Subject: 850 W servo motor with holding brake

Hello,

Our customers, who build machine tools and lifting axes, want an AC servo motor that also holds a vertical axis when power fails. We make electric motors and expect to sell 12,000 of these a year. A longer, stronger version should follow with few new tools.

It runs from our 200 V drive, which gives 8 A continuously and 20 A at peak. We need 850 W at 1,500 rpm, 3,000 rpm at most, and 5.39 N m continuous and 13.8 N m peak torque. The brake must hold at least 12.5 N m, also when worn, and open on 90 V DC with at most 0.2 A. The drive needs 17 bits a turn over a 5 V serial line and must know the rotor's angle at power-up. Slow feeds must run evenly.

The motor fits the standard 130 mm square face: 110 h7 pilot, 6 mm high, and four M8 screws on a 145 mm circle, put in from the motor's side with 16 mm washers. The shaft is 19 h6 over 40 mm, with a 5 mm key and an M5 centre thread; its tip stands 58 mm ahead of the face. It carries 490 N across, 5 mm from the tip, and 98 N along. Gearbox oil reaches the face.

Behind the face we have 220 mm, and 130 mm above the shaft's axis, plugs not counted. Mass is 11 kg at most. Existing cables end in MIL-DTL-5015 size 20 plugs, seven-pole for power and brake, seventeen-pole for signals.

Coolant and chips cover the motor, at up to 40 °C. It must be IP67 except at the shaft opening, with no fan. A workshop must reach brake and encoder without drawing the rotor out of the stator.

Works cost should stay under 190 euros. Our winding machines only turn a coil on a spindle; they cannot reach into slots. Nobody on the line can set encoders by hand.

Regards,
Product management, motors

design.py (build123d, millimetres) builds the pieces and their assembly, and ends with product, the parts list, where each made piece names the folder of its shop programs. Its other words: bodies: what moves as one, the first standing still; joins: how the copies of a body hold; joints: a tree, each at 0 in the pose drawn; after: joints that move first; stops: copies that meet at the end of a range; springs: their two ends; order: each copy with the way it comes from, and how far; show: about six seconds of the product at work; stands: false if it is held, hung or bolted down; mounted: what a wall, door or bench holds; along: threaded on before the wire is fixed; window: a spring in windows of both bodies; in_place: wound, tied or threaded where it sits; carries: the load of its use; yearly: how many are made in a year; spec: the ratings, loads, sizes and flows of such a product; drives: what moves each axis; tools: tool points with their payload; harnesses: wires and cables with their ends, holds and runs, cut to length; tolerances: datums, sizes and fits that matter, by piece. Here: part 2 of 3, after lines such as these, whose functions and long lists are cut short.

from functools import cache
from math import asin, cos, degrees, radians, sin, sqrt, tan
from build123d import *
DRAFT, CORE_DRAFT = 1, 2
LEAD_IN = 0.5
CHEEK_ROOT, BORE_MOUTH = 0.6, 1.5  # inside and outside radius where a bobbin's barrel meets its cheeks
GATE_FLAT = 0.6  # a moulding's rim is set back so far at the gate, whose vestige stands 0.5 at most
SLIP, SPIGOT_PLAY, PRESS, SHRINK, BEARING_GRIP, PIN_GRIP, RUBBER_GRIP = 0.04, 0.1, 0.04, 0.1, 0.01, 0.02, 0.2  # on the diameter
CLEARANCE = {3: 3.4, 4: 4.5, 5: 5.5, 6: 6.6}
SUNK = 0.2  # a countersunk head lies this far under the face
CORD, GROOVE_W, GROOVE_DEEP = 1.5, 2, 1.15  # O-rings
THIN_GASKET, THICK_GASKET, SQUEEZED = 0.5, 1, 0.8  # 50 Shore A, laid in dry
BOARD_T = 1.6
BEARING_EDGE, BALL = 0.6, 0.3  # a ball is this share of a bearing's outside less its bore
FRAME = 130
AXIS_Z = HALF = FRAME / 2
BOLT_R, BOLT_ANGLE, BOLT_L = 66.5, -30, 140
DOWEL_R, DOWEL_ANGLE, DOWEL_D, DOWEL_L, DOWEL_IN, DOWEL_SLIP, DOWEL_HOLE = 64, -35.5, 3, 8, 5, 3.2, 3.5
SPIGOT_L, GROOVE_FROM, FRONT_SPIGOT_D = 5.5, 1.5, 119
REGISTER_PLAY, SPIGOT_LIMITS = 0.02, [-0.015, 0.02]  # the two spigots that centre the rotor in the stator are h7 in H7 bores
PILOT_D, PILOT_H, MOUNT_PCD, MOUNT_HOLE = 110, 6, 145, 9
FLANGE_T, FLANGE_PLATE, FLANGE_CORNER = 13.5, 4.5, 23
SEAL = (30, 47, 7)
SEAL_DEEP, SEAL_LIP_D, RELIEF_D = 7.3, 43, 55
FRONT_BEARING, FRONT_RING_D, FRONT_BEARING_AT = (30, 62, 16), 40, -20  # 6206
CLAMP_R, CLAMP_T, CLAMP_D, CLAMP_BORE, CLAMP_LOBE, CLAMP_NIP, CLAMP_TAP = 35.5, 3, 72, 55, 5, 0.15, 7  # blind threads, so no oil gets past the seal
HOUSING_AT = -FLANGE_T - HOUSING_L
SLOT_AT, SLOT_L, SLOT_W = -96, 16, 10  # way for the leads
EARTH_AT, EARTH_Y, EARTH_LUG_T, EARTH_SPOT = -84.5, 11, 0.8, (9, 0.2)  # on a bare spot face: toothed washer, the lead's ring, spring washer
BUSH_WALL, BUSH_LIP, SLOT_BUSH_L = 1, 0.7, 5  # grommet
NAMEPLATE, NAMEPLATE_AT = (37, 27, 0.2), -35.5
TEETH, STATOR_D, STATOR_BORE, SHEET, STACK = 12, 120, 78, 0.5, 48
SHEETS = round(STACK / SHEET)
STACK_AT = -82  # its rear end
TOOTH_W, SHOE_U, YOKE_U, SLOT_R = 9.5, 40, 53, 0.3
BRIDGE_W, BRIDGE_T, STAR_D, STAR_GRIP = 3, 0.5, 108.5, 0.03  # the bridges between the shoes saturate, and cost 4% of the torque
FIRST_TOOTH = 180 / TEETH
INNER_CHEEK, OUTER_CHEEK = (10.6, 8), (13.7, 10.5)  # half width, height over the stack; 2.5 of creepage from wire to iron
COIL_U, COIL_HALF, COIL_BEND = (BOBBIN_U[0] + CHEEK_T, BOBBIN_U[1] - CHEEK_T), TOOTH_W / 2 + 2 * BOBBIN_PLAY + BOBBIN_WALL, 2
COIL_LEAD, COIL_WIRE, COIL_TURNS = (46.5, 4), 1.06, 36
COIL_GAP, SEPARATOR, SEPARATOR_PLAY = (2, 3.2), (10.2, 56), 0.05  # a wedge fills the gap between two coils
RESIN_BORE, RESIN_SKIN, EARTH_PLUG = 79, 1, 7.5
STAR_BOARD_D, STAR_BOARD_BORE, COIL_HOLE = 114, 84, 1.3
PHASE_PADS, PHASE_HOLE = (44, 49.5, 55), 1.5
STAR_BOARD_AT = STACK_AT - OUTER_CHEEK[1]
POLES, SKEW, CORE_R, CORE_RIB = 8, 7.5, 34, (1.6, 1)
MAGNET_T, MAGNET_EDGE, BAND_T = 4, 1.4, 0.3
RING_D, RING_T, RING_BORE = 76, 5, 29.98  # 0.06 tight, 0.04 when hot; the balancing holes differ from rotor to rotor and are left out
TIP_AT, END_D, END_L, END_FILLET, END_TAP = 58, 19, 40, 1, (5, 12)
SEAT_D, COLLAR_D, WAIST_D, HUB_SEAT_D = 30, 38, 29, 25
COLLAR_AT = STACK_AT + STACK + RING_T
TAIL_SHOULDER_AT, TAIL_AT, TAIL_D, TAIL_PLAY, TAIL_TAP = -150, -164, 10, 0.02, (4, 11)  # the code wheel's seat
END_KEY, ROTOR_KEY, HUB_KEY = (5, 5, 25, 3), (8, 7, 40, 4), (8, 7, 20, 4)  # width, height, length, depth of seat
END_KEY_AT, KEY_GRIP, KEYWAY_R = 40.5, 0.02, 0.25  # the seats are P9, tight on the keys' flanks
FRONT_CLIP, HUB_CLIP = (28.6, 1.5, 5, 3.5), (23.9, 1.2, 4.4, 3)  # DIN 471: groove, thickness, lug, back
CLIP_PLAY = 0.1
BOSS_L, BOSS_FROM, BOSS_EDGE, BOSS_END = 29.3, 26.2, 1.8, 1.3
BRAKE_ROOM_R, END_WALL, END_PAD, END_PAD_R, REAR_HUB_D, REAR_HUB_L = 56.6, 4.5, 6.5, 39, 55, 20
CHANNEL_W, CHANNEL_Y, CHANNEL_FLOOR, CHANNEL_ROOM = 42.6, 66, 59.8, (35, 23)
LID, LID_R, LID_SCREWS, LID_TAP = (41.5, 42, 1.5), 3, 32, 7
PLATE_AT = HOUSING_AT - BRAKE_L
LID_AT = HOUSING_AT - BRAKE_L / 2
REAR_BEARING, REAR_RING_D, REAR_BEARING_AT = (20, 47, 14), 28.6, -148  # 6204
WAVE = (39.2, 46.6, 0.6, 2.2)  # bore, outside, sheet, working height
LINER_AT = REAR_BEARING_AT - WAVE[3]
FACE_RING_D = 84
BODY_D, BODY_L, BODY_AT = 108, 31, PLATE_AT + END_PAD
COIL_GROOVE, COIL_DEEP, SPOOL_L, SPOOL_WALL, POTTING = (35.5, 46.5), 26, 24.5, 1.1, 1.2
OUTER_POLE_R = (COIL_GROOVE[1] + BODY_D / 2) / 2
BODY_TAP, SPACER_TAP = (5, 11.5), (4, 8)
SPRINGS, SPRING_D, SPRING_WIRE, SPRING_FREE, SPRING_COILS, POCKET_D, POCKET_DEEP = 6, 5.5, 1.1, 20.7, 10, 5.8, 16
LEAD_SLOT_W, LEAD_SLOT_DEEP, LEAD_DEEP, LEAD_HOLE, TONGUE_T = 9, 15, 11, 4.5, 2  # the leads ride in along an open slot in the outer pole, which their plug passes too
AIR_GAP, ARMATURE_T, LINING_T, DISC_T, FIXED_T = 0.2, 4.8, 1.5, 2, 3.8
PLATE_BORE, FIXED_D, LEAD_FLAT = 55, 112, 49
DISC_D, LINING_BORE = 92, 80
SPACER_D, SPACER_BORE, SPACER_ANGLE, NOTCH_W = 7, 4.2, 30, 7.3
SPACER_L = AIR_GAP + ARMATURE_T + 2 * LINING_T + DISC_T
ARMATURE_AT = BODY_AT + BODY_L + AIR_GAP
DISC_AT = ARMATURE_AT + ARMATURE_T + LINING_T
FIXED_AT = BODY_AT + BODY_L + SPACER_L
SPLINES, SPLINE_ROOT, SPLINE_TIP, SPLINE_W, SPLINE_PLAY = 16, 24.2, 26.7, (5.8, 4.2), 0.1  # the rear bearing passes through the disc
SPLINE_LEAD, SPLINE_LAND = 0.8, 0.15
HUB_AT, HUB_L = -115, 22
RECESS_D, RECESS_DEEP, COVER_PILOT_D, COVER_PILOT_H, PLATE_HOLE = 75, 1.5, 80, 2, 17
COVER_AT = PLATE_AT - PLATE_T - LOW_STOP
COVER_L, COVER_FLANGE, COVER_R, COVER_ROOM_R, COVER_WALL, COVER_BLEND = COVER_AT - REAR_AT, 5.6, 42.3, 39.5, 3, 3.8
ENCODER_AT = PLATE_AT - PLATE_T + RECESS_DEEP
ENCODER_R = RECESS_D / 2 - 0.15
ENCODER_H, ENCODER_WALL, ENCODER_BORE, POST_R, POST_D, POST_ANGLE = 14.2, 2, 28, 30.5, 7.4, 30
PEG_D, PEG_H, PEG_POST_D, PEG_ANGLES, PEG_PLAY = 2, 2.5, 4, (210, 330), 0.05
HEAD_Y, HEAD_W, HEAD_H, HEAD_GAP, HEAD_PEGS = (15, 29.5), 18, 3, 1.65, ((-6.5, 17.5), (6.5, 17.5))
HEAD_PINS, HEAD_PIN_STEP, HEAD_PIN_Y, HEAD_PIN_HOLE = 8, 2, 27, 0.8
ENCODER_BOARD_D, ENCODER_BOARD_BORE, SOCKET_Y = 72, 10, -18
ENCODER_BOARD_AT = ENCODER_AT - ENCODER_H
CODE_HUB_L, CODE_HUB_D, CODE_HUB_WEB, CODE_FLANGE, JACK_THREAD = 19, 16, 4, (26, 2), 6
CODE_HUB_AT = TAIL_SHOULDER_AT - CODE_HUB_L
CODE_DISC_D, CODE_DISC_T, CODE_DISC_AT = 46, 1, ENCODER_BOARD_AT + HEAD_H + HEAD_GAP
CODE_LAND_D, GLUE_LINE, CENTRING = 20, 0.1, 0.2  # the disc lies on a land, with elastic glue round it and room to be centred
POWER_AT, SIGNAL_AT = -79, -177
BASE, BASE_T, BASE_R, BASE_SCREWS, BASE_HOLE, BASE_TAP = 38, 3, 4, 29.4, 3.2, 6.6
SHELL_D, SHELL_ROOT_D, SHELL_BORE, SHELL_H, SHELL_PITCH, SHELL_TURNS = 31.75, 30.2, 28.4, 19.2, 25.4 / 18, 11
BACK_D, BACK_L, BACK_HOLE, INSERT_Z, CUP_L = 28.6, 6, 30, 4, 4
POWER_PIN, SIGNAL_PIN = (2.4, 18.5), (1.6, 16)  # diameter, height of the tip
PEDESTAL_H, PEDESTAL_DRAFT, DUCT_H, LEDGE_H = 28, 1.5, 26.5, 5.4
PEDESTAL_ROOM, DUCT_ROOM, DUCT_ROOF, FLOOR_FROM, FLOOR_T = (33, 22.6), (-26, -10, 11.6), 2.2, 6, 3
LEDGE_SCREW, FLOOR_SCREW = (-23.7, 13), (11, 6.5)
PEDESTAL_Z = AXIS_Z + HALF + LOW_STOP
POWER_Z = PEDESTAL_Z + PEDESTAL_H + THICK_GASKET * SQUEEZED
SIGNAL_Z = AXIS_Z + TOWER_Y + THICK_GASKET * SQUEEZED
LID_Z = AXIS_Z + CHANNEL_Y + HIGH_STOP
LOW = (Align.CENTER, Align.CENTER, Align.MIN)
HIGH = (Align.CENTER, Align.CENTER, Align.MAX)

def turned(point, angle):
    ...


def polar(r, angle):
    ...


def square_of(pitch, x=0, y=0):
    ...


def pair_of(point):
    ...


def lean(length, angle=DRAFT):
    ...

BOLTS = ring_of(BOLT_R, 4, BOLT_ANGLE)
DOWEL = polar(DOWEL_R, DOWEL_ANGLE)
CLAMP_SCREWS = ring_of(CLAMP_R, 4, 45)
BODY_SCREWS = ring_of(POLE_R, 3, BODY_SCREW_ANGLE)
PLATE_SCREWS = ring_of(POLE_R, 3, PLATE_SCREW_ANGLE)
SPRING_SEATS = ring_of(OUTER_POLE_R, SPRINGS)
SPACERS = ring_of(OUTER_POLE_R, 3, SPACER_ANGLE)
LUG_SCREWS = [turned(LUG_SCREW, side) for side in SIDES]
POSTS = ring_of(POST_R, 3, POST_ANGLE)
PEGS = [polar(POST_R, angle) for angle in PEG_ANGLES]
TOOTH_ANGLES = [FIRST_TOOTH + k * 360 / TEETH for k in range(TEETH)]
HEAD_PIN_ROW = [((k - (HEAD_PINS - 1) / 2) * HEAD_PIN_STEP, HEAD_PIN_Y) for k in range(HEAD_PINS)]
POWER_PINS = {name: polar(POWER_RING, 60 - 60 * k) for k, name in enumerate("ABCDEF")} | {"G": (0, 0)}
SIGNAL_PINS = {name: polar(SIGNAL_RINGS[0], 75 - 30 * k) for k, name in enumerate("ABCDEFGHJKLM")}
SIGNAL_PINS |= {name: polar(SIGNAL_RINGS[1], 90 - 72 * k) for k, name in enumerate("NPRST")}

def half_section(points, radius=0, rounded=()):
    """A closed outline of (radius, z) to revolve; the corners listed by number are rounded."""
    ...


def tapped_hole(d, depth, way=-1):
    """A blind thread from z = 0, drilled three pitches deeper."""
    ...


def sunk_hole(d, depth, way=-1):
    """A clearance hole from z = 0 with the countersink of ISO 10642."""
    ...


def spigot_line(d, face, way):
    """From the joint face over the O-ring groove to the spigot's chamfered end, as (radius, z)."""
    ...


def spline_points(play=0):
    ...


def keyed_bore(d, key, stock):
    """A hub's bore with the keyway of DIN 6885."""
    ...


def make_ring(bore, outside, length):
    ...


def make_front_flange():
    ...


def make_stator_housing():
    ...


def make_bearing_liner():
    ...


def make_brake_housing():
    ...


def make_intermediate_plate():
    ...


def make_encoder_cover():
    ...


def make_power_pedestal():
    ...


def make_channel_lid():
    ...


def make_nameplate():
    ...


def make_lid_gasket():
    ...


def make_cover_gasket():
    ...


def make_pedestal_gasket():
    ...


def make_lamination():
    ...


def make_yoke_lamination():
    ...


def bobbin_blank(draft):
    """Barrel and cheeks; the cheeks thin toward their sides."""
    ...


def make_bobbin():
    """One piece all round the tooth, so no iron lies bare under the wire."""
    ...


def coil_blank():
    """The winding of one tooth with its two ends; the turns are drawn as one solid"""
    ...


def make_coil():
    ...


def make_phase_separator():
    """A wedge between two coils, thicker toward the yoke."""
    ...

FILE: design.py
def make_stator_resin():
    """Cast under vacuum in the housing, round both ends of the winding and through the slots; films under 1 mm are left out"""
    near, far = (u / cos(radians(FIRST_TOOTH)) for u in COIL_U)
    with BuildPart() as resin:
        with Locations((0, 0, -STACK / 2 - OUTER_CHEEK[1])):
            add(make_ring(RESIN_BORE, STATOR_D - SLIP, OUTER_CHEEK[1]))
        with Locations((0, 0, STACK / 2)):
            add(make_ring(RESIN_BORE, FRONT_SPIGOT_D - SLIP, OUTER_CHEEK[1]))
        with Locations((0, 0, STACK / 2 + OUTER_CHEEK[1])):
            add(make_ring(2 * (CLAMP_R + CLAMP_LOBE + 1), FRONT_SPIGOT_D - SLIP, RESIN_SKIN))
        with PolarLocations(0, TEETH, FIRST_TOOTH):
            add(bobbin_blank(0), mode=Mode.SUBTRACT)
            add(coil_blank(), mode=Mode.SUBTRACT)
        with PolarLocations((near + far) / 2, TEETH):
            Box(*(size + 0.4 for size in (SEPARATOR[0], COIL_GAP[1], SEPARATOR[1])), mode=Mode.SUBTRACT)
        with PolarLocations(RESIN_BORE / 2 + 0.9, TEETH):
            Box(1.6, BRIDGE_W - 2 * SLOT_R, STACK)
        with Locations(Plane((EARTH_Y, HALF, EARTH_AT - STACK_AT - STACK / 2), z_dir=(0, 1, 0))):  # the plug in the earth thread leaves room for the screw's tip
            Hole(4 / 2 + SLIP, EARTH_PLUG)
    return resin.part


def make_connection_board():
    with BuildPart() as board:
        add(make_ring(STAR_BOARD_BORE, STAR_BOARD_D, BOARD_T))
        with Locations(*[turned(p, a) for a in TOOTH_ANGLES for p in pair_of(COIL_LEAD)]):
            Hole(COIL_HOLE / 2)
        with Locations(*[(0, r) for r in PHASE_PADS]):
            Hole(PHASE_HOLE / 2)
    return board.part


# ---------------------------------------------------------------- rotor


def shaft_line():
    """The shaft's outline from tip to tail, as (radius, station)."""
    end, seat, collar, waist, hub, rear = (d / 2 for d in (END_D, SEAT_D, COLLAR_D, WAIST_D, HUB_SEAT_D, REAR_BEARING[0] + BEARING_GRIP))
    core, step, rear_shoulder = seat + PRESS / 2, TIP_AT - END_L, REAR_BEARING_AT + REAR_BEARING[2]
    front, clip, tail = seat + BEARING_GRIP / 2, FRONT_BEARING_AT + FRONT_BEARING[2], (TAIL_D - TAIL_PLAY) / 2
    return [
        (end - 1, TIP_AT), (end, TIP_AT - 1), (end, step), (seat - 0.6, step), (seat, step - 1.2), (seat, clip + 1),
        (front, clip + 0.5), (front, FRONT_BEARING_AT), (collar, FRONT_BEARING_AT),
        (collar, COLLAR_AT), (core, COLLAR_AT), (core, STACK_AT - RING_T - 1), (waist, STACK_AT - RING_T - 3), (waist, HUB_AT + HUB_L),
        (hub - 0.01, HUB_AT + HUB_L), (hub - 0.01, rear_shoulder + LEAD_IN), (hub - LEAD_IN, rear_shoulder), (rear, rear_shoulder),
        (rear, TAIL_SHOULDER_AT + 1), (rear - LEAD_IN, TAIL_SHOULDER_AT), (tail, TAIL_SHOULDER_AT), (tail, TAIL_AT + LEAD_IN), (tail - LEAD_IN, TAIL_AT),
    ]


def centre_depth(thread):
    """To the point of the 60 degree centre at a thread's mouth."""
    return lean(thread / 2 + LEAD_IN, 60)


def clip_grooves():
    """Diameter, rear station and width of the two circlip grooves"""
    return [
        (FRONT_CLIP[0], FRONT_BEARING_AT + FRONT_BEARING[2], FRONT_CLIP[1] + CLIP_PLAY),
        (HUB_CLIP[0], HUB_AT - HUB_CLIP[1] - CLIP_PLAY, HUB_CLIP[1] + CLIP_PLAY),
    ]


def key_seats():
    """Key, height of its floor over the axis, and the stations of its seat's two ends; the output key's seat runs out at the tip."""
    middles = ((END_KEY, END_D, END_KEY_AT), (ROTOR_KEY, SEAT_D, STACK_AT + STACK / 2), (HUB_KEY, HUB_SEAT_D, HUB_AT + HUB_L / 2))
    return [(key, d / 2 - key[3], at - key[2] / 2, TIP_AT + key[0] if key is END_KEY else at + key[2] / 2) for key, d, at in middles]


def make_shaft():
    with BuildPart() as shaft:
        revolve(half_section([(0, TIP_AT), *shaft_line(), (0, TAIL_AT)], END_FILLET, (3,)), Axis.Z)
        for d, at, width in clip_grooves():
            with Locations((0, 0, at)):
                add(make_ring(d, COLLAR_D, width), mode=Mode.SUBTRACT)
        for key, floor, rear, front in key_seats():
            with BuildSketch(Plane.YZ.offset(floor)), Locations((0, (rear + front) / 2)):
                SlotOverall(front - rear, key[0] - KEY_GRIP, rotation=90)
            extrude(amount=key[1], mode=Mode.SUBTRACT)
        with Locations((0, 0, TIP_AT)):
            add(tapped_hole(*END_TAP), mode=Mode.SUBTRACT)
            Cone(0, END_TAP[0] / 2 + LEAD_IN, centre_depth(END_TAP[0]), align=HIGH, mode=Mode.SUBTRACT)
        with Locations((0, 0, TAIL_AT)):
            add(tapped_hole(*TAIL_TAP, 1), mode=Mode.SUBTRACT)
            Cone(TAIL_TAP[0] / 2 + LEAD_IN, 0, centre_depth(TAIL_TAP[0]), align=LOW, mode=Mode.SUBTRACT)
    return shaft.part


def core_section(stock=0):
    """The keyway stands half the skew off a pole, so the second core is the first turned over."""
    with BuildSketch() as section:
        Circle(CORE_R)
        with PolarLocations(CORE_R, POLES, SKEW / 2 + 180 / POLES):
            RectangleRounded(2 * CORE_RIB[1], CORE_RIB[0], 0.4)
        add(keyed_bore(SEAT_D, ROTOR_KEY, stock), mode=Mode.SUBTRACT)
    return section.sketch


def make_rotor_core():
    with BuildPart() as core:
        extrude(core_section(), amount=STACK / 2)
        with Locations((0, 0, STACK / 2), Rot(180, 0, 0)):
            Cone(SEAT_D / 2 - LEAD_IN, SEAT_D / 2 + LEAD_IN, 2 * LEAD_IN, align=HIGH, mode=Mode.SUBTRACT)
    return core.part


def make_magnet():
    half = 180 / POLES - degrees(asin((CORE_RIB[0] / 2 + 0.1) / CORE_R))
    with BuildPart() as magnet:
        with BuildSketch():
            with BuildLine():
                seat = ThreePointArc(polar(CORE_R, -half), (CORE_R, 0), polar(CORE_R, half))
                crown = ThreePointArc(polar(CORE_R + MAGNET_EDGE, -half), (CORE_R + MAGNET_T, 0), polar(CORE_R + MAGNET_EDGE, half))
                Line(seat @ 0, crown @ 0)
                Line(seat @ 1, crown @ 1)
            make_face()
        extrude(amount=STACK / 2 - 0.4, dir=(0, 0, 1))
    return magnet.part


def make_magnet_band():
    return make_ring(2 * (CORE_R + MAGNET_T), 2 * (CORE_R + MAGNET_T + BAND_T), STACK)


def make_balance_ring():
    with BuildPart() as ring:
        add(make_ring(RING_BORE, RING_D, RING_T))
        chamfer(ring.edges().filter_by(GeomType.CIRCLE).group_by(SortBy.RADIUS)[0].sort_by(Axis.Z)[-1], LEAD_IN)
    return ring.part


def make_bearing_clamp():
    with BuildPart() as clamp:
        with BuildSketch() as outline:
            Circle(CLAMP_D / 2)
            with PolarLocations(CLAMP_R, 4, 45), Locations(Rot(0, 0, 180)):
                Circle(CLAMP_LOBE)
            fillet(outline.vertices().filter_by(lambda v: abs(v.Y) > 1), 3)
            Circle(CLAMP_BORE / 2, mode=Mode.SUBTRACT)
            with Locations(*CLAMP_SCREWS):
                Circle(CLEARANCE[3] / 2, mode=Mode.SUBTRACT)
        extrude(amount=CLAMP_T)
    return clamp.part


# ---------------------------------------------------------------- brake


def make_magnet_body():
    with BuildPart() as body:
        add(make_ring(REAR_HUB_D, BODY_D, BODY_L))
        chamfer(body.edges().filter_by(GeomType.CIRCLE).group_by(Axis.Z)[0], LEAD_IN)
        with Locations((0, 0, BODY_L - COIL_DEEP)):
            add(make_ring(2 * COIL_GROOVE[0], 2 * COIL_GROOVE[1], COIL_DEEP), mode=Mode.SUBTRACT)
        with Locations((0, 0, BODY_L)):
            with Locations(*SPRING_SEATS):
                Hole(POCKET_D / 2, POCKET_DEEP)
            with Locations(*SPACERS):
                add(tapped_hole(*SPACER_TAP), mode=Mode.SUBTRACT)
        with Locations(*BODY_SCREWS):
            add(tapped_hole(*BODY_TAP, 1), mode=Mode.SUBTRACT)
        with Locations((0, OUTER_POLE_R, BODY_L)):
            Box(LEAD_SLOT_W, BODY_D / 2 - COIL_GROOVE[1] + 2, LEAD_SLOT_DEEP, align=HIGH, mode=Mode.SUBTRACT)
    return body.part


SPOOL_R = (COIL_GROOVE[0] + 0.15, COIL_GROOVE[1] - 0.2)
SPOOL_CORE_R = SPOOL_R[0] + SPOOL_WALL + 0.15


def make_brake_bobbin():
    bore, rim, top = SPOOL_R[0], SPOOL_R[1], SPOOL_L - SPOOL_WALL
    with BuildPart() as spool:
        section = [(bore + 0.25, 0), (rim, 0), (rim, SPOOL_WALL), (SPOOL_CORE_R, SPOOL_WALL + 0.2), (SPOOL_CORE_R, top - 0.2), (rim, top), (rim, SPOOL_L), (bore, SPOOL_L)]
        revolve(half_section(section, CHEEK_ROOT, (3, 4)), Axis.Z)
        fillet(spool.edges().filter_by(Plane.XY).filter_by(GeomType.CIRCLE).sort_by(SortBy.RADIUS)[:2], BORE_MOUTH)
        with Locations((0, rim - GATE_FLAT)):  # the flat for the gate, across both cheeks
            Box(rim, rim, SPOOL_L, align=(Align.CENTER, Align.MIN, Align.MIN), mode=Mode.SUBTRACT)
    return spool.part


def make_brake_coil():
    """The winding with its wrap of tape, as one solid"""
    rim, top = SPOOL_R[1], SPOOL_L - SPOOL_WALL
    with BuildPart() as coil:
        revolve(half_section([(rim, SPOOL_WALL), (rim, top), (SPOOL_CORE_R, top - 0.2), (SPOOL_CORE_R, SPOOL_WALL + 0.2)], CHEEK_ROOT, (2, 3)), Axis.Z)
    return coil.part


def make_potting():
    """It covers the spool, and a tongue of it in the lead slot holds the splices and the leads."""
    deep = LEAD_SLOT_DEEP - COIL_DEEP + SPOOL_L
    with BuildPart() as resin:
        with BuildSketch(Plane.XY.offset(POTTING)):
            Circle(COIL_GROOVE[1] + TONGUE_T)
            Circle(SPOOL_R[1], mode=Mode.SUBTRACT)
            Rectangle(LEAD_SLOT_W, BODY_D, align=(Align.CENTER, Align.MIN), mode=Mode.INTERSECT)
        extrude(amount=-POTTING - deep)
        add(make_ring(2 * COIL_GROOVE[0], 2 * COIL_GROOVE[1], POTTING))
        with Locations(Plane((0, BODY_D / 2, LEAD_SLOT_DEEP - LEAD_DEEP - deep), z_dir=(0, 1, 0))):
            Hole(LEAD_HOLE / 2)
    return resin.part


def make_brake_spring():
    return make_ring(SPRING_D - 2 * SPRING_WIRE, SPRING_D, POCKET_DEEP + AIR_GAP)


def brake_plate_outline(d):
    """A ring with a flat on top, over which the brake's leads pass."""
    with BuildSketch() as outline:
        Circle(d / 2)
        with Locations((0, LEAD_FLAT)):
            Rectangle(BODY_D, BODY_D, align=(Align.CENTER, Align.MIN), mode=Mode.SUBTRACT)
        Circle(PLATE_BORE / 2, mode=Mode.SUBTRACT)
    return outline.sketch


def make_armature():
    with BuildPart() as armature:
        with BuildSketch():
            add(brake_plate_outline(BODY_D))
            with PolarLocations(OUTER_POLE_R + NOTCH_W / 2, 3, SPACER_ANGLE):
                SlotCenterToCenter(NOTCH_W, NOTCH_W, mode=Mode.SUBTRACT)
        extrude(amount=ARMATURE_T)
    return armature.part


def make_fixed_plate():
    with BuildPart() as plate:
        extrude(brake_plate_outline(FIXED_D), amount=FIXED_T)
        with Locations((0, 0, FIXED_T)), Locations(*SPACERS):
            add(sunk_hole(4, FIXED_T), mode=Mode.SUBTRACT)
    return plate.part


def make_spacer():
    return make_ring(SPACER_BORE, SPACER_D, SPACER_L)


def make_brake_disc():
    with BuildPart() as disc:
        with BuildSketch() as outline:
            Circle(DISC_D / 2)
            Polygon(*spline_points(SPLINE_PLAY), align=None, mode=Mode.SUBTRACT)
            fillet(outline.face().inner_wires()[0].vertices(), 0.6)
        extrude(amount=DISC_T)
    return disc.part


def make_lining():
    return make_ring(LINING_BORE, DISC_D, LINING_T)


def spline_outline(inset, z):
    with BuildSketch(Plane.XY.offset(z)) as outline:
        Polygon(*spline_points(-inset), align=None)
        fillet(outline.vertices(), 0.6)
    return outline.sketch


def hub_blank(stock=0):
    """Tips and flanks are chamfered at the end that meets the disc."""
    with BuildPart() as blank:
        loft([spline_outline(SPLINE_LAND + SPLINE_LEAD, 0), spline_outline(SPLINE_LAND, SPLINE_LEAD)], ruled=True)
        extrude(spline_outline(0, SPLINE_LEAD), amount=HUB_L - SPLINE_LEAD)
        extrude(keyed_bore(HUB_SEAT_D, HUB_KEY, stock), amount=HUB_L, mode=Mode.SUBTRACT)
    return blank.part


def make_brake_hub():
    with BuildPart() as hub:
        add(hub_blank())
        with Locations((0, 0, HUB_L)):
            Cone(HUB_SEAT_D / 2 - LEAD_IN, HUB_SEAT_D / 2 + LEAD_IN, 2 * LEAD_IN, align=HIGH, mode=Mode.SUBTRACT)
    return hub.part


# ---------------------------------------------------------------- encoder


def code_hub_line():
    """The hub's outside from its nose to its back, as (radius, z)."""
    r, land, seat = CODE_HUB_D / 2, CODE_LAND_D / 2, CODE_DISC_AT + CODE_DISC_T - CODE_HUB_AT
    rim, back, glue = CODE_FLANGE[0] / 2, seat + CODE_FLANGE[1], seat + GLUE_LINE
    return [(r - LEAD_IN, CODE_HUB_L), (r, CODE_HUB_L - LEAD_IN), (r, back), (rim, back), (rim, glue), (land, glue), (land, seat), (r, seat), (r, LEAD_IN), (r - LEAD_IN, 0)]


def code_hub_bore():
    r = TAIL_D / 2
    return [(r + LEAD_IN, CODE_HUB_L), (r, CODE_HUB_L - LEAD_IN), (r, CODE_HUB_WEB)]


def make_encoder_hub():
    """Ferritic stainless steel, which grows with heat nearly as glass does. It stops on the shaft's shoulder; an M6 screw in its web jacks it off."""
    hole = JACK_THREAD / 2
    with BuildPart() as hub:
        revolve(half_section([*code_hub_line(), (hole, 0), (hole, CODE_HUB_WEB), *code_hub_bore()[::-1]]), Axis.Z)
    return hub.part


def make_code_disc():
    with BuildPart() as disc:
        add(make_ring(CODE_HUB_D + CENTRING, CODE_DISC_D, CODE_DISC_T))
        chamfer(disc.edges().filter_by(GeomType.CIRCLE), 0.2)
    return disc.part


def peg():
    with BuildPart() as pin:
        Cone(PEG_D / 2, PEG_D / 2 - lean(PEG_H), PEG_H, align=LOW)
        chamfer(pin.edges().sort_by(Axis.Z)[-1], 0.4)
    return pin.part


def make_encoder_frame():
    """A cup round the disc with three screw posts and two pegs for the board; it shields both from the warm plate."""
    r, flat, slant = ENCODER_R, GATE_FLAT - ENCODER_R, lean(ENCODER_H)
    with BuildPart() as frame:
        cup = [(ENCODER_BORE / 2, 0), (r, 0), (r - slant, ENCODER_H), (r - ENCODER_WALL, ENCODER_H), (r - ENCODER_WALL - slant, ENCODER_WALL), (ENCODER_BORE / 2 + 0.1, ENCODER_WALL)]
        revolve(half_section(cup, 1, (4,)), Axis.Z)
        with BuildSketch(Plane.YZ):  # the flat for the gate
            Polygon((-RECESS_D, 0), (flat, 0), (flat + slant, ENCODER_H), (-RECESS_D, ENCODER_H), align=None)
        extrude(amount=r, both=True, mode=Mode.SUBTRACT)
        with Locations(*POSTS):
            Cone(POST_D / 2, POST_D / 2 - slant, ENCODER_H, align=LOW)
        with BuildSketch(), PolarLocations(POST_R + POST_D / 2 + 0.5, 3, POST_ANGLE):
            Rectangle(3.6, 1.7)
        extrude(amount=ENCODER_H - 1, taper=DRAFT)
        with Locations(*POSTS):
            Cone(CLEARANCE[3] / 2, CLEARANCE[3] / 2 + slant / 2, ENCODER_H, align=LOW, mode=Mode.SUBTRACT)
        with Locations(*PEGS):
            Cone(PEG_POST_D / 2, PEG_POST_D / 2 - slant, ENCODER_H, align=LOW)
            with Locations((0, 0, ENCODER_H)):
                add(peg())
    return frame.part


def make_optical_head():
    """Lamp and detectors side by side, facing the disc; two pegs place it on the board at z = 0."""
    with BuildPart() as head:
        with Locations((0, sum(HEAD_Y) / 2)):
            Box(HEAD_W, HEAD_Y[1] - HEAD_Y[0], HEAD_H, align=LOW)
        fillet(head.edges().filter_by(Axis.Z), 1.5)
        with Locations(*HEAD_PEGS):
            add(peg(), rotation=(180, 0, 0))
        with Locations(*HEAD_PIN_ROW):
            Cylinder(0.3, BOARD_T + 1, align=HIGH)
    return head.part


def make_encoder_board():
    with BuildPart() as board:
        add(make_ring(ENCODER_BOARD_BORE, ENCODER_BOARD_D, BOARD_T))
        with Locations(*POSTS):
            Hole(BASE_HOLE / 2)
        with Locations(*HEAD_PIN_ROW):
            Hole(HEAD_PIN_HOLE / 2)
        with Locations(*PEGS, *HEAD_PEGS):
            Hole((PEG_D + PEG_PLAY) / 2)
    return board.part


# ---------------------------------------------------------------- standard parts


def base_outline():
    with BuildSketch() as outline:
        RectangleRounded(BASE, BASE, BASE_R)
        with Locations(*square_of(BASE_SCREWS)):
            Circle(BASE_HOLE / 2, mode=Mode.SUBTRACT)
    return outline.sketch


def make_receptacle(pins, pin):
    """Shell and insulating insert in one, the coupling thread as rings"""
    root, top, first = SHELL_ROOT_D / 2, BASE_T + SHELL_H, BASE_T + 1.7
    crests = [(r, first + (k + part) * SHELL_PITCH) for k in range(SHELL_TURNS) for r, part in ((root, 0.1), (SHELL_D / 2, 0.44), (SHELL_D / 2, 0.56), (root, 0.9))]
    with BuildPart() as shell:
        extrude(base_outline(), amount=BASE_T)
        mouth = [(root, top - 0.4), (root - 0.4, top), (SHELL_BORE / 2, top), (SHELL_BORE / 2, INSERT_Z), (0, INSERT_Z)]
        revolve(half_section([(0, -BACK_L), (BACK_D / 2, -BACK_L), (BACK_D / 2, 1), (root, 1), *crests, *mouth]), Axis.Z)
        with Locations((0, SHELL_BORE / 2 - 0.4, INSERT_Z)):  # polarising key
            Box(2, 1.6, top - INSERT_Z - 1.5, align=LOW)
        with Locations(*pins.values()):
            Hole(pin[0] / 2)
    return shell.part


def make_contact(d, tip):
    with BuildPart() as contact:
        with Locations((0, 0, -BACK_L)):
            Cylinder(d / 2, BACK_L + tip, align=LOW)
            fillet(contact.edges().sort_by(Axis.Z)[-1], 0.45 * d)
            Cylinder(d / 2 + 0.5, CUP_L, align=HIGH)  # solder cup
    return contact.part


def make_receptacle_gasket():
    with BuildPart() as gasket:
        extrude(base_outline(), amount=THICK_GASKET)
        Hole(BACK_HOLE / 2)
    return gasket.part


def make_bearing_inner(bore, outside, width, ring_d):
    with BuildPart() as ring:
        add(make_ring(bore, ring_d, width))
        chamfer(ring.edges().filter_by(GeomType.CIRCLE).group_by(SortBy.RADIUS)[0], BEARING_EDGE)
        with Locations((0, 0, width / 2)):  # raceway
            Torus((bore + outside) / 4, BALL * (outside - bore) / 2 + SLIP, mode=Mode.SUBTRACT)
    return ring.part


def make_bearing_outer(bore, outside, width, ring_d):
    """The outer ring in one with its seals and its row of balls"""
    with BuildPart() as ring:
        add(make_ring(ring_d + 0.1, outside, width))
        chamfer(ring.edges().filter_by(GeomType.CIRCLE).group_by(SortBy.RADIUS)[-1], BEARING_EDGE)
        with Locations((0, 0, 0), (0, 0, width)):
            Cylinder(outside / 2 - 4, BEARING_EDGE, mode=Mode.SUBTRACT)
        with Locations((0, 0, width / 2)):
            Torus((bore + outside) / 4, BALL * (outside - bore) / 2)
    return ring.part


def make_oil_seal():
    """Its sprung lip faces +Z, toward the gearbox's oil."""
    r, h, w = SEAL[0] / 2, (SEAL[1] - SEAL[0]) / 2, SEAL[2]
    case = [(0.93, 0), (1, 0.1), (1, 0.9), (0.93, 1), (0.76, 1), (0.72, 0.95), (0.72, 0.28)]
    lips = [(0.3, 0.28), (0.25, 0.42), (0.4, 0.6), (0.36, 0.88), (0.23, 0.95), (0, 0.72), (0.2, 0.28), (0.2, 0.18), (0, 0.1), (0, 0.04), (0.22, 0)]
    with BuildPart() as seal:
        revolve(half_section([(r + a * h, b * w) for a, b in case] + [(r + a * w, b * w) for a, b in lips]), Axis.Z)
    return seal.part


def make_wave_washer():
    bore, outside, sheet, high = WAVE
    rims = [Edge.make_spline([(*polar(d / 2, a), (high - sheet) / 2 * (1 + cos(radians(3 * a)))) for a in range(0, 360, 10)], periodic=True) for d in (bore, outside)]
    with BuildPart() as washer:
        extrude(Face.make_surface_from_curves(*rims), amount=sheet, dir=(0, 0, 1))
    return washer.part


def make_circlip(groove, thick, lug, back):
    inner, gap, wide = groove / 2, 4.2, 4
    across = (gap + wide) / 2
    with BuildPart() as ring:
        with BuildSketch():
            with Locations((0, 0.2 * back)):
                Circle(inner + 0.8 * back)
            with Locations((-across, -0.6 * inner), (across, -0.6 * inner)):
                Rectangle(wide, inner + lug, align=(Align.CENTER, Align.MAX))
            Circle(inner + lug, mode=Mode.INTERSECT)
            Circle(inner, mode=Mode.SUBTRACT)
            Rectangle(gap, inner + 2 * lug, align=(Align.CENTER, Align.MAX), mode=Mode.SUBTRACT)
            down = sqrt((inner + lug - 2) ** 2 - across**2)
            with Locations((-across, -down), (across, -down)):
                Circle(1, mode=Mode.SUBTRACT)
        extrude(amount=thick)
    return ring.part


def make_key(key):
    with BuildPart() as bar:
        with BuildSketch():
            SlotOverall(key[2], key[0])
        extrude(amount=key[1])
        chamfer(bar.faces().filter_by(Axis.Z).edges(), 0.3)
    return bar.part


def make_dowel():
    with BuildPart() as pin:
        Cylinder(DOWEL_D / 2, DOWEL_L, align=LOW)
        chamfer(pin.edges().filter_by(GeomType.CIRCLE), 0.3)
    return pin.part


CAP_HEAD = {3: (5.5, 2.5), 4: (7, 3), 6: (10, 5)}  # ISO 4762: head, socket
PAN_HEAD = {3: (5.6, 2.4), 4: (8, 3.1)}  # ISO 7045: head, height
LOCK_WASHER = {3: (5.6, 1), 4: (7, 1.2), 6: (9.9, 1.6)}  # DIN 7980: outside, thickness
TOOTHED_WASHER = {3: (3.2, 6, 0.4), 4: (4.3, 8, 0.5)}  # DIN 6797 A: bore, outside, thickness
HEAVY_WASHER = (4.3, 12, 1.6)  # DIN 7349 for M4, which bridges the jacking thread
EARTH_LUG_Z = FRAME - EARTH_SPOT[1] + TOOTHED_WASHER[4][2]


def shank(d, length):
    with BuildPart() as rod:
        Cylinder(d / 2, length, align=HIGH)
        chamfer(rod.edges().sort_by(Axis.Z)[0], 0.1 * d)
    return rod.part


def make_cap_screw(d, length, knurls=0):
    head, socket = CAP_HEAD[d]
    with BuildPart() as screw:
        Cylinder(head / 2, d, align=LOW)
        chamfer(screw.edges().sort_by(Axis.Z)[-1], 0.09 * d)
        if knurls:
            with BuildSketch(Plane.XY.offset(0.2 * d)), PolarLocations(head / 2, knurls):
                RegularPolygon(0.25, 4)
            extrude(amount=d, mode=Mode.SUBTRACT)
        add(shank(d, length))
        with BuildSketch(Plane.XY.offset(d)):
            RegularPolygon(socket / 2, 6, major_radius=False)
        extrude(amount=-0.55 * d, mode=Mode.SUBTRACT)
    return screw.part


def make_sunk_screw(d, length):
    with BuildPart() as screw:
        Cone(d / 2, 1.12 * d, 0.62 * d, align=HIGH)
        add(shank(d, length))
        with BuildSketch():
            RegularPolygon((d + 1) / 4, 6, major_radius=False)
        extrude(amount=-0.44 * d, mode=Mode.SUBTRACT)
    return screw.part


def make_pan_screw(d, length):
    head, high = PAN_HEAD[d]
    with BuildPart() as screw:
        Cylinder(head / 2, high, align=LOW)
        fillet(screw.edges().sort_by(Axis.Z)[-1], 0.55 * high)
        add(shank(d, length))
        for plane in (Plane.XZ, Plane.YZ):  # cross recess
            with BuildSketch(plane):
                Polygon((-0.3 * head, high), (-0.1 * head, 0.4 * high), (0.1 * head, 0.4 * high), (0.3 * head, high), align=None)
            extrude(amount=0.12 * d, both=True, mode=Mode.SUBTRACT)
    return screw.part


def make_lock_washer(d):
    outside, thick = LOCK_WASHER[d]
    with BuildPart() as washer:
        add(make_ring(d + 0.1, outside, thick))
        with Locations((outside / 2, 0)):
            Box(outside, 0.1 * d, 3 * thick, mode=Mode.SUBTRACT)
    return washer.part

def make_toothed_washer(d):
    bore, outside, thick = TOOTHED_WASHER[d]
    with BuildPart() as washer:
        add(make_ring(bore, outside, thick))
        with PolarLocations(outside / 2, 8):
            Box(0.45 * d, 0.3 * d, thick, align=LOW, mode=Mode.SUBTRACT)
    return washer.part


def make_slot_grommet():
    with BuildPart() as bush:
        for grow, amount in ((RUBBER_GRIP, -SLOT_BUSH_L), (2 * BUSH_LIP, BUSH_WALL)):
            with BuildSketch():
                SlotOverall(SLOT_L + grow, SLOT_W + grow)
                SlotOverall(SLOT_L - 2 * BUSH_WALL, SLOT_W - 2 * BUSH_WALL, mode=Mode.SUBTRACT)
            extrude(amount=amount)
    return bush.part


# ---------------------------------------------------------------- assembly


def ahead(station, spot=(0, 0), turn=0):
    """A piece's Z toward the shaft's tip."""
    return Location(Plane((station, spot[0], AXIS_Z + spot[1]), x_dir=(0, 1, 0), z_dir=(1, 0, 0))) * Rot(0, 0, turn)


def astern(station, spot=(0, 0), turn=0):
    """A piece's Z toward the encoder, its Y still up."""
    return ahead(station, spot, turn) * Rot(0, 180, 0)


def key_place(seat):
    key, floor, rear, _ = seat
    return Location((rear + key[2] / 2, floor, AXIS_Z), (-90, 0, 0))


def gasket_sink(thick):
    """How far a gasket is pressed in on each side."""
    return thick * (1 - SQUEEZED) / 2


if __name__ == "__main__":
    lamination, yoke, bobbin, coil, separator = make_lamination(), make_yoke_lamination(), make_bobbin(), make_coil(), make_phase_separator()
    core, magnet, balance_ring = make_rotor_core(), make_magnet(), make_balance_ring()
    spring, spacer, lining, dowel = make_brake_spring(), make_spacer(), make_lining(), make_dowel()
    power_contact, signal_contact, base_gasket = make_contact(*POWER_PIN), make_contact(*SIGNAL_PIN), make_receptacle_gasket()
    main_bolt, cover_screw, brake_screw = make_cap_screw(6, BOLT_L, knurls=36), make_cap_screw(3, 12), make_sunk_screw(4, 20)
    clamp_screw, body_screw, plate_screw = make_cap_screw(3, 10), make_sunk_screw(5, 16), make_sunk_screw(4, 10)
    short_screw, long_screw, board_screw = (make_pan_screw(3, length) for length in (8, 10, 20))
    bolt_washer, middle_washer, small_washer = (make_lock_washer(d) for d in (6, 4, 3))
    toothed, tooth_t = make_toothed_washer(3), TOOTHED_WASHER[3][2]
    middle, boss_end, lug_end = STACK_AT + STACK / 2, HOUSING_AT - BOSS_L, COVER_AT - COVER_FLANGE
    receptacles = ((POWER_AT, POWER_Z), (SIGNAL_AT, SIGNAL_Z))
    in_slot = Location((sum(COIL_U) / 2 / cos(radians(FIRST_TOOTH)), 0, 0), (90, 0, 0))
    assembly = Compound(children=[
        ahead(HOUSING_AT) * make_stator_housing(),  # Stator housing-1
        ahead(0) * make_front_flange(),  # Front flange-1
        ahead(HOUSING_AT) * make_brake_housing(),  # Brake housing-1
        ahead(PLATE_AT) * make_intermediate_plate(),  # Intermediate plate-1
        ahead(COVER_AT) * make_encoder_cover(),  # Encoder cover-1
        Location((POWER_AT, 0, PEDESTAL_Z)) * make_power_pedestal(),  # Power pedestal-1
        Location((LID_AT, 0, LID_Z)) * make_channel_lid(),  # Channel lid-1
        Location((NAMEPLATE_AT, 0, FRAME)) * make_nameplate(),  # Nameplate-1
        *[ahead(STACK_AT + k * SHEET) * lamination for k in range(SHEETS)],  # Lamination
        *[ahead(STACK_AT + k * SHEET) * yoke for k in range(SHEETS)],  # Yoke lamination
        *[ahead(middle, turn=a) * bobbin for a in TOOTH_ANGLES],  # Bobbin
        *[ahead(middle, turn=a) * coil for a in TOOTH_ANGLES],  # Stator coil
        *[ahead(middle, turn=a + FIRST_TOOTH) * in_slot * separator for a in TOOTH_ANGLES],  # Phase separator
        astern(STAR_BOARD_AT) * make_connection_board(),  # Connection board-1
        ahead(middle) * make_stator_resin(),  # Stator resin-1
        ahead(0) * make_shaft(),  # Shaft-1
        ahead(middle) * core,  # Rotor core-1
        astern(middle, turn=180) * core,  # Rotor core-2
        *[ahead(middle + 0.2, turn=k * 360 / POLES + SKEW / 2) * magnet for k in range(POLES)],  # Rotor magnet
        *[ahead(STACK_AT + 0.2, turn=k * 360 / POLES - SKEW / 2) * magnet for k in range(POLES)],  # Rotor magnet
        ahead(STACK_AT) * make_magnet_band(),  # Magnet band-1
        *[ahead(at) * balance_ring for at in (STACK_AT + STACK, STACK_AT - RING_T)],  # Balance ring
        key_place(key_seats()[0]) * make_key(END_KEY),  # Output key-1
        key_place(key_seats()[1]) * make_key(ROTOR_KEY),  # Rotor key-1
        key_place(key_seats()[2]) * make_key(HUB_KEY),  # Hub key-1
        ahead(FRONT_BEARING_AT) * make_bearing_inner(*FRONT_BEARING, FRONT_RING_D),  # Front bearing inner-1
        ahead(FRONT_BEARING_AT) * make_bearing_outer(*FRONT_BEARING, FRONT_RING_D),  # Front bearing outer-1
        ahead(FRONT_BEARING_AT + FRONT_BEARING[2]) * make_circlip(*FRONT_CLIP),  # Bearing circlip-1
        ahead(FRONT_BEARING_AT - CLAMP_T) * make_bearing_clamp(),  # Bearing clamp-1
        *[astern(FRONT_BEARING_AT - CLAMP_T, p) * small_washer for p in CLAMP_SCREWS],  # Clamp washer
        *[astern(FRONT_BEARING_AT - CLAMP_T - LOCK_WASHER[3][1], p) * clamp_screw for p in CLAMP_SCREWS],  # Clamp screw
        ahead(PILOT_H - SEAL_DEEP) * make_oil_seal(),  # Oil seal-1
        ahead(REAR_BEARING_AT) * make_bearing_inner(*REAR_BEARING, REAR_RING_D),  # Rear bearing inner-1
        ahead(REAR_BEARING_AT) * make_bearing_outer(*REAR_BEARING, REAR_RING_D),  # Rear bearing outer-1
        ahead(LINER_AT) * make_bearing_liner(),  # Bearing liner-1
        astern(REAR_BEARING_AT) * make_wave_washer(),  # Wave washer-1
        ahead(BODY_AT) * make_magnet_body(),  # Magnet body-1
        ahead(BODY_AT + BODY_L - COIL_DEEP) * make_brake_bobbin(),  # Brake bobbin-1
        ahead(BODY_AT + BODY_L - COIL_DEEP) * make_brake_coil(),  # Brake coil-1
        ahead(BODY_AT + BODY_L - COIL_DEEP + SPOOL_L) * make_potting(),  # Potting-1
        *[ahead(BODY_AT + BODY_L - POCKET_DEEP, p) * spring for p in SPRING_SEATS],  # Brake spring
        ahead(ARMATURE_AT) * make_armature(),  # Armature-1
        ahead(DISC_AT) * make_brake_disc(),  # Brake disc-1
        *[ahead(at) * lining for at in (DISC_AT - LINING_T, DISC_AT + DISC_T)],  # Lining
        *[ahead(BODY_AT + BODY_L, p) * spacer for p in SPACERS],  # Spacer
        ahead(FIXED_AT) * make_fixed_plate(),  # Fixed plate-1
        *[ahead(FIXED_AT + FIXED_T - SUNK, p) * brake_screw for p in SPACERS],  # Brake screw
        *[astern(PLATE_AT + SUNK, p) * body_screw for p in BODY_SCREWS],  # Body screw
        ahead(HUB_AT) * make_brake_hub(),  # Brake hub-1
        astern(HUB_AT) * make_circlip(*HUB_CLIP),  # Hub circlip-1
        ahead(CODE_HUB_AT) * make_encoder_hub(),  # Encoder hub-1
        ahead(CODE_DISC_AT) * make_code_disc(),  # Code disc-1
        astern(CODE_HUB_AT) * make_ring(*HEAVY_WASHER),  # Hub washer-1
        astern(CODE_HUB_AT - HEAVY_WASHER[2]) * make_cap_screw(4, 16),  # Hub screw-1
        astern(ENCODER_AT) * make_encoder_frame(),  # Encoder frame-1
        astern(ENCODER_BOARD_AT) * make_encoder_board(),  # Encoder board-1
        ahead(ENCODER_BOARD_AT) * make_optical_head(),  # Optical head-1
        *[astern(ENCODER_BOARD_AT - BOARD_T, p) * board_screw for p in POSTS],  # Board screw
        *[astern(ENCODER_AT + SUNK, p) * plate_screw for p in PLATE_SCREWS],  # Plate screw
        *[astern(boss_end, p) * bolt_washer for p in BOLTS],  # Bolt washer
        *[astern(boss_end - LOCK_WASHER[6][1], p) * main_bolt for p in BOLTS],  # Main bolt
        *[astern(lug_end, p) * small_washer for p in LUG_SCREWS],  # Cover washer
        *[astern(lug_end - LOCK_WASHER[3][1], p) * cover_screw for p in LUG_SCREWS],  # Cover screw
        ahead(-FLANGE_T - DOWEL_IN, DOWEL) * dowel,  # Dowel-1
        astern(HOUSING_AT + DOWEL_IN, DOWEL) * dowel,  # Dowel-2
        ahead(-FLANGE_T - GROOVE_FROM - GROOVE_W / 2) * Torus((FRONT_SPIGOT_D - CORD) / 2, CORD / 2),  # Front O-ring-1
        ahead(HOUSING_AT + GROOVE_FROM + GROOVE_W / 2) * Torus((STATOR_D - CORD) / 2, CORD / 2),  # Rear O-ring-1
        ahead(PLATE_AT + GROOVE_DEEP / 2) * Torus((FACE_RING_D + CORD) / 2, CORD / 2),  # Plate O-ring-1
        ahead(COVER_AT - gasket_sink(THIN_GASKET)) * make_cover_gasket(),  # Cover gasket-1
        Location((POWER_AT, 0, FRAME - gasket_sink(THIN_GASKET))) * make_pedestal_gasket(),  # Pedestal gasket-1
        Location((LID_AT, 0, AXIS_Z + CHANNEL_Y - gasket_sink(THICK_GASKET))) * make_lid_gasket(),  # Lid gasket-1
        *[Location((x, 0, z - THICK_GASKET + gasket_sink(THICK_GASKET))) * base_gasket for x, z in receptacles],  # Receptacle gasket
        Location((POWER_AT, 0, POWER_Z)) * make_receptacle(POWER_PINS, POWER_PIN),  # Power receptacle-1
        Location((SIGNAL_AT, 0, SIGNAL_Z)) * make_receptacle(SIGNAL_PINS, SIGNAL_PIN),  # Encoder receptacle-1
        *[Location((POWER_AT + x, y, POWER_Z)) * power_contact for x, y in POWER_PINS.values()],  # Power contact
        *[Location((SIGNAL_AT + x, y, SIGNAL_Z)) * signal_contact for x, y in SIGNAL_PINS.values()],  # Signal contact
        *[Location((*p, z + BASE_T)) * toothed for x, z in receptacles for p in square_of(BASE_SCREWS, x)],  # Receptacle washer
        *[Location((*p, z + BASE_T + tooth_t)) * long_screw for x, z in receptacles for p in square_of(BASE_SCREWS, x)],  # Receptacle screw
        *[Location((*p, LID_Z + LID[2])) * toothed for p in square_of(LID_SCREWS, LID_AT)],  # Lid washer
        *[Location((*p, LID_Z + LID[2] + tooth_t)) * short_screw for p in square_of(LID_SCREWS, LID_AT)],  # Lid screw
        *[Location((POWER_AT + x, y, PEDESTAL_Z + FLOOR_T)) * short_screw for x, y in pair_of(FLOOR_SCREW)],  # Floor screw
        *[Location((POWER_AT + x, y, PEDESTAL_Z + LEDGE_H)) * toothed for x, y in pair_of(LEDGE_SCREW)],  # Ledge washer
        *[Location((POWER_AT + x, y, PEDESTAL_Z + LEDGE_H + tooth_t)) * long_screw for x, y in pair_of(LEDGE_SCREW)],  # Ledge screw
        Location((EARTH_AT, EARTH_Y, FRAME - EARTH_SPOT[1])) * make_toothed_washer(4),  # Earth lock washer-1
        Location((EARTH_AT, EARTH_Y, EARTH_LUG_Z + EARTH_LUG_T)) * middle_washer,  # Earth washer-1
        Location((EARTH_AT, EARTH_Y, EARTH_LUG_Z + EARTH_LUG_T + LOCK_WASHER[4][1])) * make_pan_screw(4, 8),  # Earth screw-1
        Location((SLOT_AT, 0, FRAME)) * make_slot_grommet(),  # Slot grommet-1
    ])


def copies(name, count, first=1):
    return [f"{name}-{k}" for k in range(first, first + count)]


def made(folder, material, finish, **more):
    return {"folder": folder, "material": material, "finish": finish, **more}


def bought(name, material, finish, grams, **more):
    return {"bought": name, "material": material, "finish": finish, "grams": grams, **more}


def lock_washer(d, grams):
    outside, thick = LOCK_WASHER[d]
    return bought(f"spring lock washer M{d}, DIN 7980, square section, {d + 0.1} x {outside} x {thick}", "spring steel", BLACK, grams)


def toothed_washer(d, finish, grams):
    bore, outside, thick = TOOTHED_WASHER[d]
    return bought(f"toothed lock washer M{d}, DIN 6797 A, {bore} x {outside} x {thick}", "spring steel", finish, grams)


def put(what, way, travel):
    return {"put": what if isinstance(what, list) else [what], "from": way, "travel": travel}


def solder_cups(on, station, z, pins, names):
    """Wire ends in the cups behind a receptacle."""
    cups = {name: [station + pins[name][0], pins[name][1], z - BACK_L - CUP_L] for name in names}
    return {"on": on, "by": "solder", "at": [sum(v) / len(cups) for v in zip(*cups.values())], "out": BELOW, "pins": cups}


def in_pedestal(*points):
    return [[POWER_AT + x, y, PEDESTAL_Z + z] for x, y, z in points]


def in_channel(*points):
    return [[LID_AT + x, y, AXIS_Z + z] for x, y, z in points]


def spigot_limits(d, face, way):
    """The lands on both sides of the O-ring groove."""
    line = spigot_line(d, face, way)
    return {"features": [{"at": [line[k][0], 0, (line[k][1] + line[k + 1][1]) / 2], "size": SPIGOT_LIMITS} for k in (1, 5)]}


def stacked(name, sheets):
    return {"group": name, "steps": [{"put": sheets[:1]}, *[put(sheet, FRONT, 5) for sheet in sheets[1:]]]}


FRONT, REAR, ABOVE, BELOW, FAR, NEAR = [1, 0, 0], [-1, 0, 0], [0, 0, 1], [0, 0, -1], [0, 1, 0], [0, -1, 0]
POWER_CUPS = ("Power receptacle-1", POWER_AT, POWER_Z, POWER_PINS)
PAINT, BLACK = "#16191c paint", "blackened steel"
POWER_UNIT = "box mount receptacle JL04V-2E20-15PE (MS3102A20-15P with earth contact D bonded to the shell), 7 contacts, 500 V 23 A"
SIGNAL_UNIT = "box mount receptacle MS3102A20-29P, 17 contacts, 500 V 13 A"
FRONT_UNIT = "sealed deep groove ball bearing 6206-2RS, 30 x 62 x 16"
REAR_UNIT = "sealed deep groove ball bearing 6204-2RS, 20 x 47 x 14"

LAMINATIONS, YOKE = copies("Lamination", SHEETS), copies("Yoke lamination", SHEETS)
BOBBINS, COILS, MAGNETS = copies("Bobbin", TEETH), copies("Stator coil", TEETH), copies("Rotor magnet", 2 * POLES)
BRAKE_PLUG = in_channel((0, 0, 60.5))[0]

product = {
    "name": "AC servo motor 850 W with brake and encoder",
    "yearly": 12000,
    "pieces": {
        "Stator housing": made("stator_housing", "aluminium 6063-T6", PAINT),
        "Front flange": made("front_flange", "aluminium A380", PAINT),
        "Brake housing": made("brake_housing", "aluminium A380", PAINT),
        "Intermediate plate": made("intermediate_plate", "aluminium A380", PAINT),
        "Encoder cover": made("encoder_cover", "aluminium A380", PAINT),
        "Power pedestal": made("power_pedestal", "aluminium A380", PAINT),
        "Channel lid": made("channel_lid", "steel DC01", PAINT),
        "Nameplate": made("nameplate", "PET", "white plastic"),
        "Lamination": made("lamination", "electrical steel M400-50A", "steel"),
        "Yoke lamination": made("yoke_lamination", "electrical steel M400-50A", "steel"),
        "Bobbin": made("bobbin", "PBT-GF30 V0", "#e8e2cf plastic"),
        "Stator coil": bought(f"enamelled copper winding wire {COIL_WIRE} mm, class F, {COIL_TURNS} turns, 5 m", "copper", "copper", 40),
        "Phase separator": made("phase_separator", "PBT-GF30 V0", "#e8e2cf plastic"),
        "Connection board": made("connection_board", "FR4", "green plastic"),
        "Stator resin": bought("epoxy potting resin, mineral filled, class F", "epoxy", "#5a3a1a plastic", 180),
        "Shaft": made("shaft", "steel C45", "bright steel"),
        "Rotor core": made("rotor_core", "sintered steel", "steel"),
        "Rotor magnet": bought("NdFeB arc magnet N42SH, 26 x 23.6 x 4, nickel plated", "NdFeB", "nickel", 14.5),
        "Magnet band": bought("glass fibre banding tape with epoxy, 0.3 mm", "glass fibre", "#c9c08a plastic", 6),
        "Balance ring": made("balance_ring", "brass C260", "brass"),
        "Output key": bought("parallel key DIN6885 A 5 x 5 x 25, steel C45", "steel C45", "bright steel", 4.7),
        "Rotor key": bought("parallel key DIN6885 A 8 x 7 x 40, steel C45", "steel C45", "bright steel", 16.8),
        "Hub key": bought("parallel key DIN6885 A 8 x 7 x 20, steel C45", "steel C45", "bright steel", 8),
        "Front bearing inner": bought(FRONT_UNIT, "bearing steel 100Cr6", "bright steel", 65),
        "Front bearing outer": bought(FRONT_UNIT, "bearing steel 100Cr6", "bright steel", 135),
        "Bearing circlip": bought("shaft circlip DIN 471 30 x 1.5, groove 28.6 x 1.6", "spring steel", BLACK, 3.2),
        "Bearing clamp": made("bearing_clamp", "steel C45", "zinc steel"),
        "Clamp washer": lock_washer(3, 0.1),
        "Clamp screw": {"bought": "ISO4762 M3x10"},
        "Oil seal": bought("rotary shaft seal 30 x 47 x 7, type AS, nbr", "rubber NBR", "black rubber", 15.8),
        "Rear bearing inner": bought(REAR_UNIT, "bearing steel 100Cr6", "bright steel", 32),
        "Rear bearing outer": bought(REAR_UNIT, "bearing steel 100Cr6", "bright steel", 78),
        "Bearing liner": made("bearing_liner", "steel C45", "steel"),
        "Wave washer": bought("wave spring washer for bearing 6204, 46.6 x 39.2 x 0.6, 3.3 high when free, 90 N at 2.2", "spring steel", "bright steel", 2.3, flexible=True),
        "Magnet body": made("magnet_body", "mild steel S235", "zinc steel"),
        "Brake bobbin": made("brake_bobbin", "PBT-GF30 V0", "#e8e2cf plastic"),
        "Brake coil": bought("enamelled copper winding wire 0.2 mm, 3700 turns, brake solenoid coil 90 V 11 W", "copper", "copper", 270),
        "Potting": bought("epoxy potting resin", "epoxy", "#5a3a1a plastic", 7),
        "Brake spring": made("brake_spring", "spring steel", "steel"),
        "Armature": made("armature", "mild steel S235", "steel"),
        "Brake disc": made("brake_disc", "steel C45", "steel"),
        "Lining": bought(f"resin-bonded friction sheet {LINING_T} mm, static friction 0.4 and 0.35 at least, cut to {DISC_D} x {LINING_BORE}", "bakelite", "#6b5533 plastic", 6),  # filled phenolic, ground parallel on the disc
        "Spacer": made("spacer", "free-cutting steel 11SMnPb30", "steel"),
        "Fixed plate": made("fixed_plate", "mild steel S235", "steel"),
        "Brake screw": {"bought": "ISO10642 M4x20"},  # like every screw without a lock washer, it goes in with thread locker
        "Body screw": {"bought": "ISO10642 M5x16"},
        "Brake hub": made("brake_hub", "sintered steel", "steel"),
        "Hub circlip": bought("shaft circlip DIN 471 25 x 1.2, groove 23.9 x 1.3", "spring steel", BLACK, 1.8),
        "Encoder hub": made("encoder_hub", "stainless steel 430", "bright steel"),
        "Code disc": bought("reflective chromium on glass code disc 46 x 16.2 x 1, 512 lines, absolute track and centring ring", "glass", "clear", 3.6),
        "Hub washer": bought("heavy plain washer M4, DIN 7349, 4.3 x 12 x 1.6", "steel C45", "zinc steel", 1.2),
        "Hub screw": {"bought": "ISO4762 M4x16"},
        "Encoder frame": made("encoder_frame", "PBT-GF30", "black plastic"),
        "Encoder board": made("encoder_board", "FR4", "green plastic"),
        "Optical head": bought("reflective optical encoder head, 17 bit absolute, with regulated LED, differential detectors and interpolator, SPI, to 125 C, 3.3 V 40 mA", "PPS-GF40", "black plastic", 1.5),
        "Board screw": {"bought": "ISO7045 M3x20"},
        "Plate screw": {"bought": "ISO10642 M4x10"},
        "Bolt washer": lock_washer(6, 0.6),
        "Main bolt": {"bought": "ISO4762 M6x140", "finish": BLACK},
        "Cover washer": lock_washer(3, 0.1),
        "Cover screw": {"bought": "ISO4762 M3x12", "finish": BLACK},
        "Dowel": {"bought": "ISO2338 3x8"},
        "Front O-ring": {"bought": "ORING 116x1.5"},
        "Rear O-ring": {"bought": "ORING 117x1.5"},
        "Plate O-ring": {"bought": "ORING 84x1.5"},
        "Cover gasket": made("cover_gasket", "rubber NBR", "black rubber"),
        "Pedestal gasket": made("pedestal_gasket", "rubber NBR", "black rubber"),
        "Lid gasket": made("lid_gasket", "rubber NBR", "black rubber"),
        "Receptacle gasket": bought("flange gasket for MIL-DTL-5015 shell size 20, 1 mm", "rubber NBR", "black rubber", 0.9),
        "Power receptacle": bought(POWER_UNIT, "aluminium", PAINT, 32),
        "Encoder receptacle": bought(SIGNAL_UNIT, "aluminium", PAINT, 32),
        "Power contact": bought(POWER_UNIT, "brass", "chrome", 1.2),
        "Signal contact": bought(SIGNAL_UNIT, "brass", "chrome", 0.5),
        "Receptacle washer": toothed_washer(3, BLACK, 0.05),  # the M3 toothed washers come captive on their screws and bite through the paint
        "Lid washer": toothed_washer(3, BLACK, 0.05),
        "Ledge washer": toothed_washer(3, BLACK, 0.05),
        "Receptacle screw": {"bought": "ISO7045 M3x10", "finish": BLACK},
        "Lid screw": {"bought": "ISO7045 M3x8", "finish": BLACK},
        "Floor screw": {"bought": "ISO7045 M3x8", "finish": BLACK},
        "Ledge screw": {"bought": "ISO7045 M3x10", "finish": BLACK},
        "Earth lock washer": toothed_washer(4, "zinc steel", 0.1),
        "Earth washer": lock_washer(4, 0.2),
        "Earth screw": {"bought": "ISO7045 M4x8"},
        "Slot grommet": made("slot_grommet", "silicone", "black rubber"),
    },
    "bodies": {
        "frame": ["Stator housing-1"],
        "rotor": [  # the brake disc also floats 0.1 along its splines when the brake opens
            "Shaft-1", *copies("Rotor core", 2), *MAGNETS, "Magnet band-1", *copies("Balance ring", 2), "Output key-1", "Rotor key-1", "Hub key-1",
            "Front bearing inner-1", "Bearing circlip-1", "Rear bearing inner-1", "Brake hub-1", "Hub circlip-1", "Brake disc-1", *copies("Lining", 2),
            "Encoder hub-1", "Code disc-1", "Hub washer-1", "Hub screw-1",
        ],
        "armature": ["Armature-1"],
    },
    "joins": [
        *[[a, b, "glue"] for stack in (LAMINATIONS, YOKE) for a, b in zip(stack, stack[1:])],  # the strip's bonding varnish, baked under pressure
        *[[YOKE[k], part, "press"] for k in (0, -1) for part in (LAMINATIONS[k], "Stator housing-1")],
        *[["Stator resin-1", part, "glue"] for part in (*BOBBINS, YOKE[0], YOKE[-1], "Stator housing-1")],
        *[[coil, bobbin, "glue"] for coil, bobbin in zip(COILS, BOBBINS)],
        *[[strip, coil, "glue"] for strip, coil in zip(copies("Phase separator", TEETH), COILS)],
        *[[coil, "Connection board-1", "solder"] for coil in COILS],
        *[[part, "Shaft-1", "press"] for part in (*copies("Rotor core", 2), *copies("Balance ring", 2), "Front bearing inner-1", "Rear bearing inner-1")],
        ["Output key-1", "Shaft-1", "press"],  # tight between the flanks of its open seat, not all round
        *[[magnet, f"Rotor core-{k // POLES + 1}", "glue"] for k, magnet in enumerate(MAGNETS)],
        *[["Magnet band-1", magnet, "glue"] for magnet in MAGNETS],
        ["Bearing circlip-1", "Shaft-1", "snap"],
        ["Hub circlip-1", "Shaft-1", "snap"],
        ["Oil seal-1", "Front flange-1", "press"],  # sold 0.2 oversize and drawn as fitted
        ["Slot grommet-1", "Stator housing-1", "press"],
        ["Bearing liner-1", "Brake housing-1", "press"],
        *[[pin, "Stator housing-1", "press"] for pin in copies("Dowel", 2)],
        ["Brake bobbin-1", "Magnet body-1", "glue"],
        ["Brake coil-1", "Brake bobbin-1", "glue"],
        ["Potting-1", "Magnet body-1", "glue"],
        *[[face, "Brake disc-1", "glue"] for face in copies("Lining", 2)],
        ["Code disc-1", "Encoder hub-1", "glue"],
        ["Optical head-1", "Encoder board-1", "solder"],
        ["Nameplate-1", "Stator housing-1", "glue"],
    ],
    "joints": [
        {"name": "shaft", "type": "hinge", "on": "frame", "moves": "rotor", "at": [0, 0, AXIS_Z], "axis": FRONT, "after": {"brake": AIR_GAP}},
        {"name": "brake", "type": "slide", "on": "frame", "moves": "armature", "at": [ARMATURE_AT, 0, AXIS_Z], "axis": REAR, "range": [0, AIR_GAP]},
    ],
    "stops": [
        {"joint": "brake", "at": 0, "between": ["Armature-1", "Lining-1"]},
        {"joint": "brake", "at": AIR_GAP, "between": ["Armature-1", "Magnet body-1"]},
    ],
    "springs": [
        {"copy": name, "from": ["frame", [BODY_AT + BODY_L - POCKET_DEEP, y, AXIS_Z + z]], "to": ["armature", [ARMATURE_AT, y, AXIS_Z + z]]}
        for name, (y, z) in zip(copies("Brake spring", SPRINGS), SPRING_SEATS)
    ],
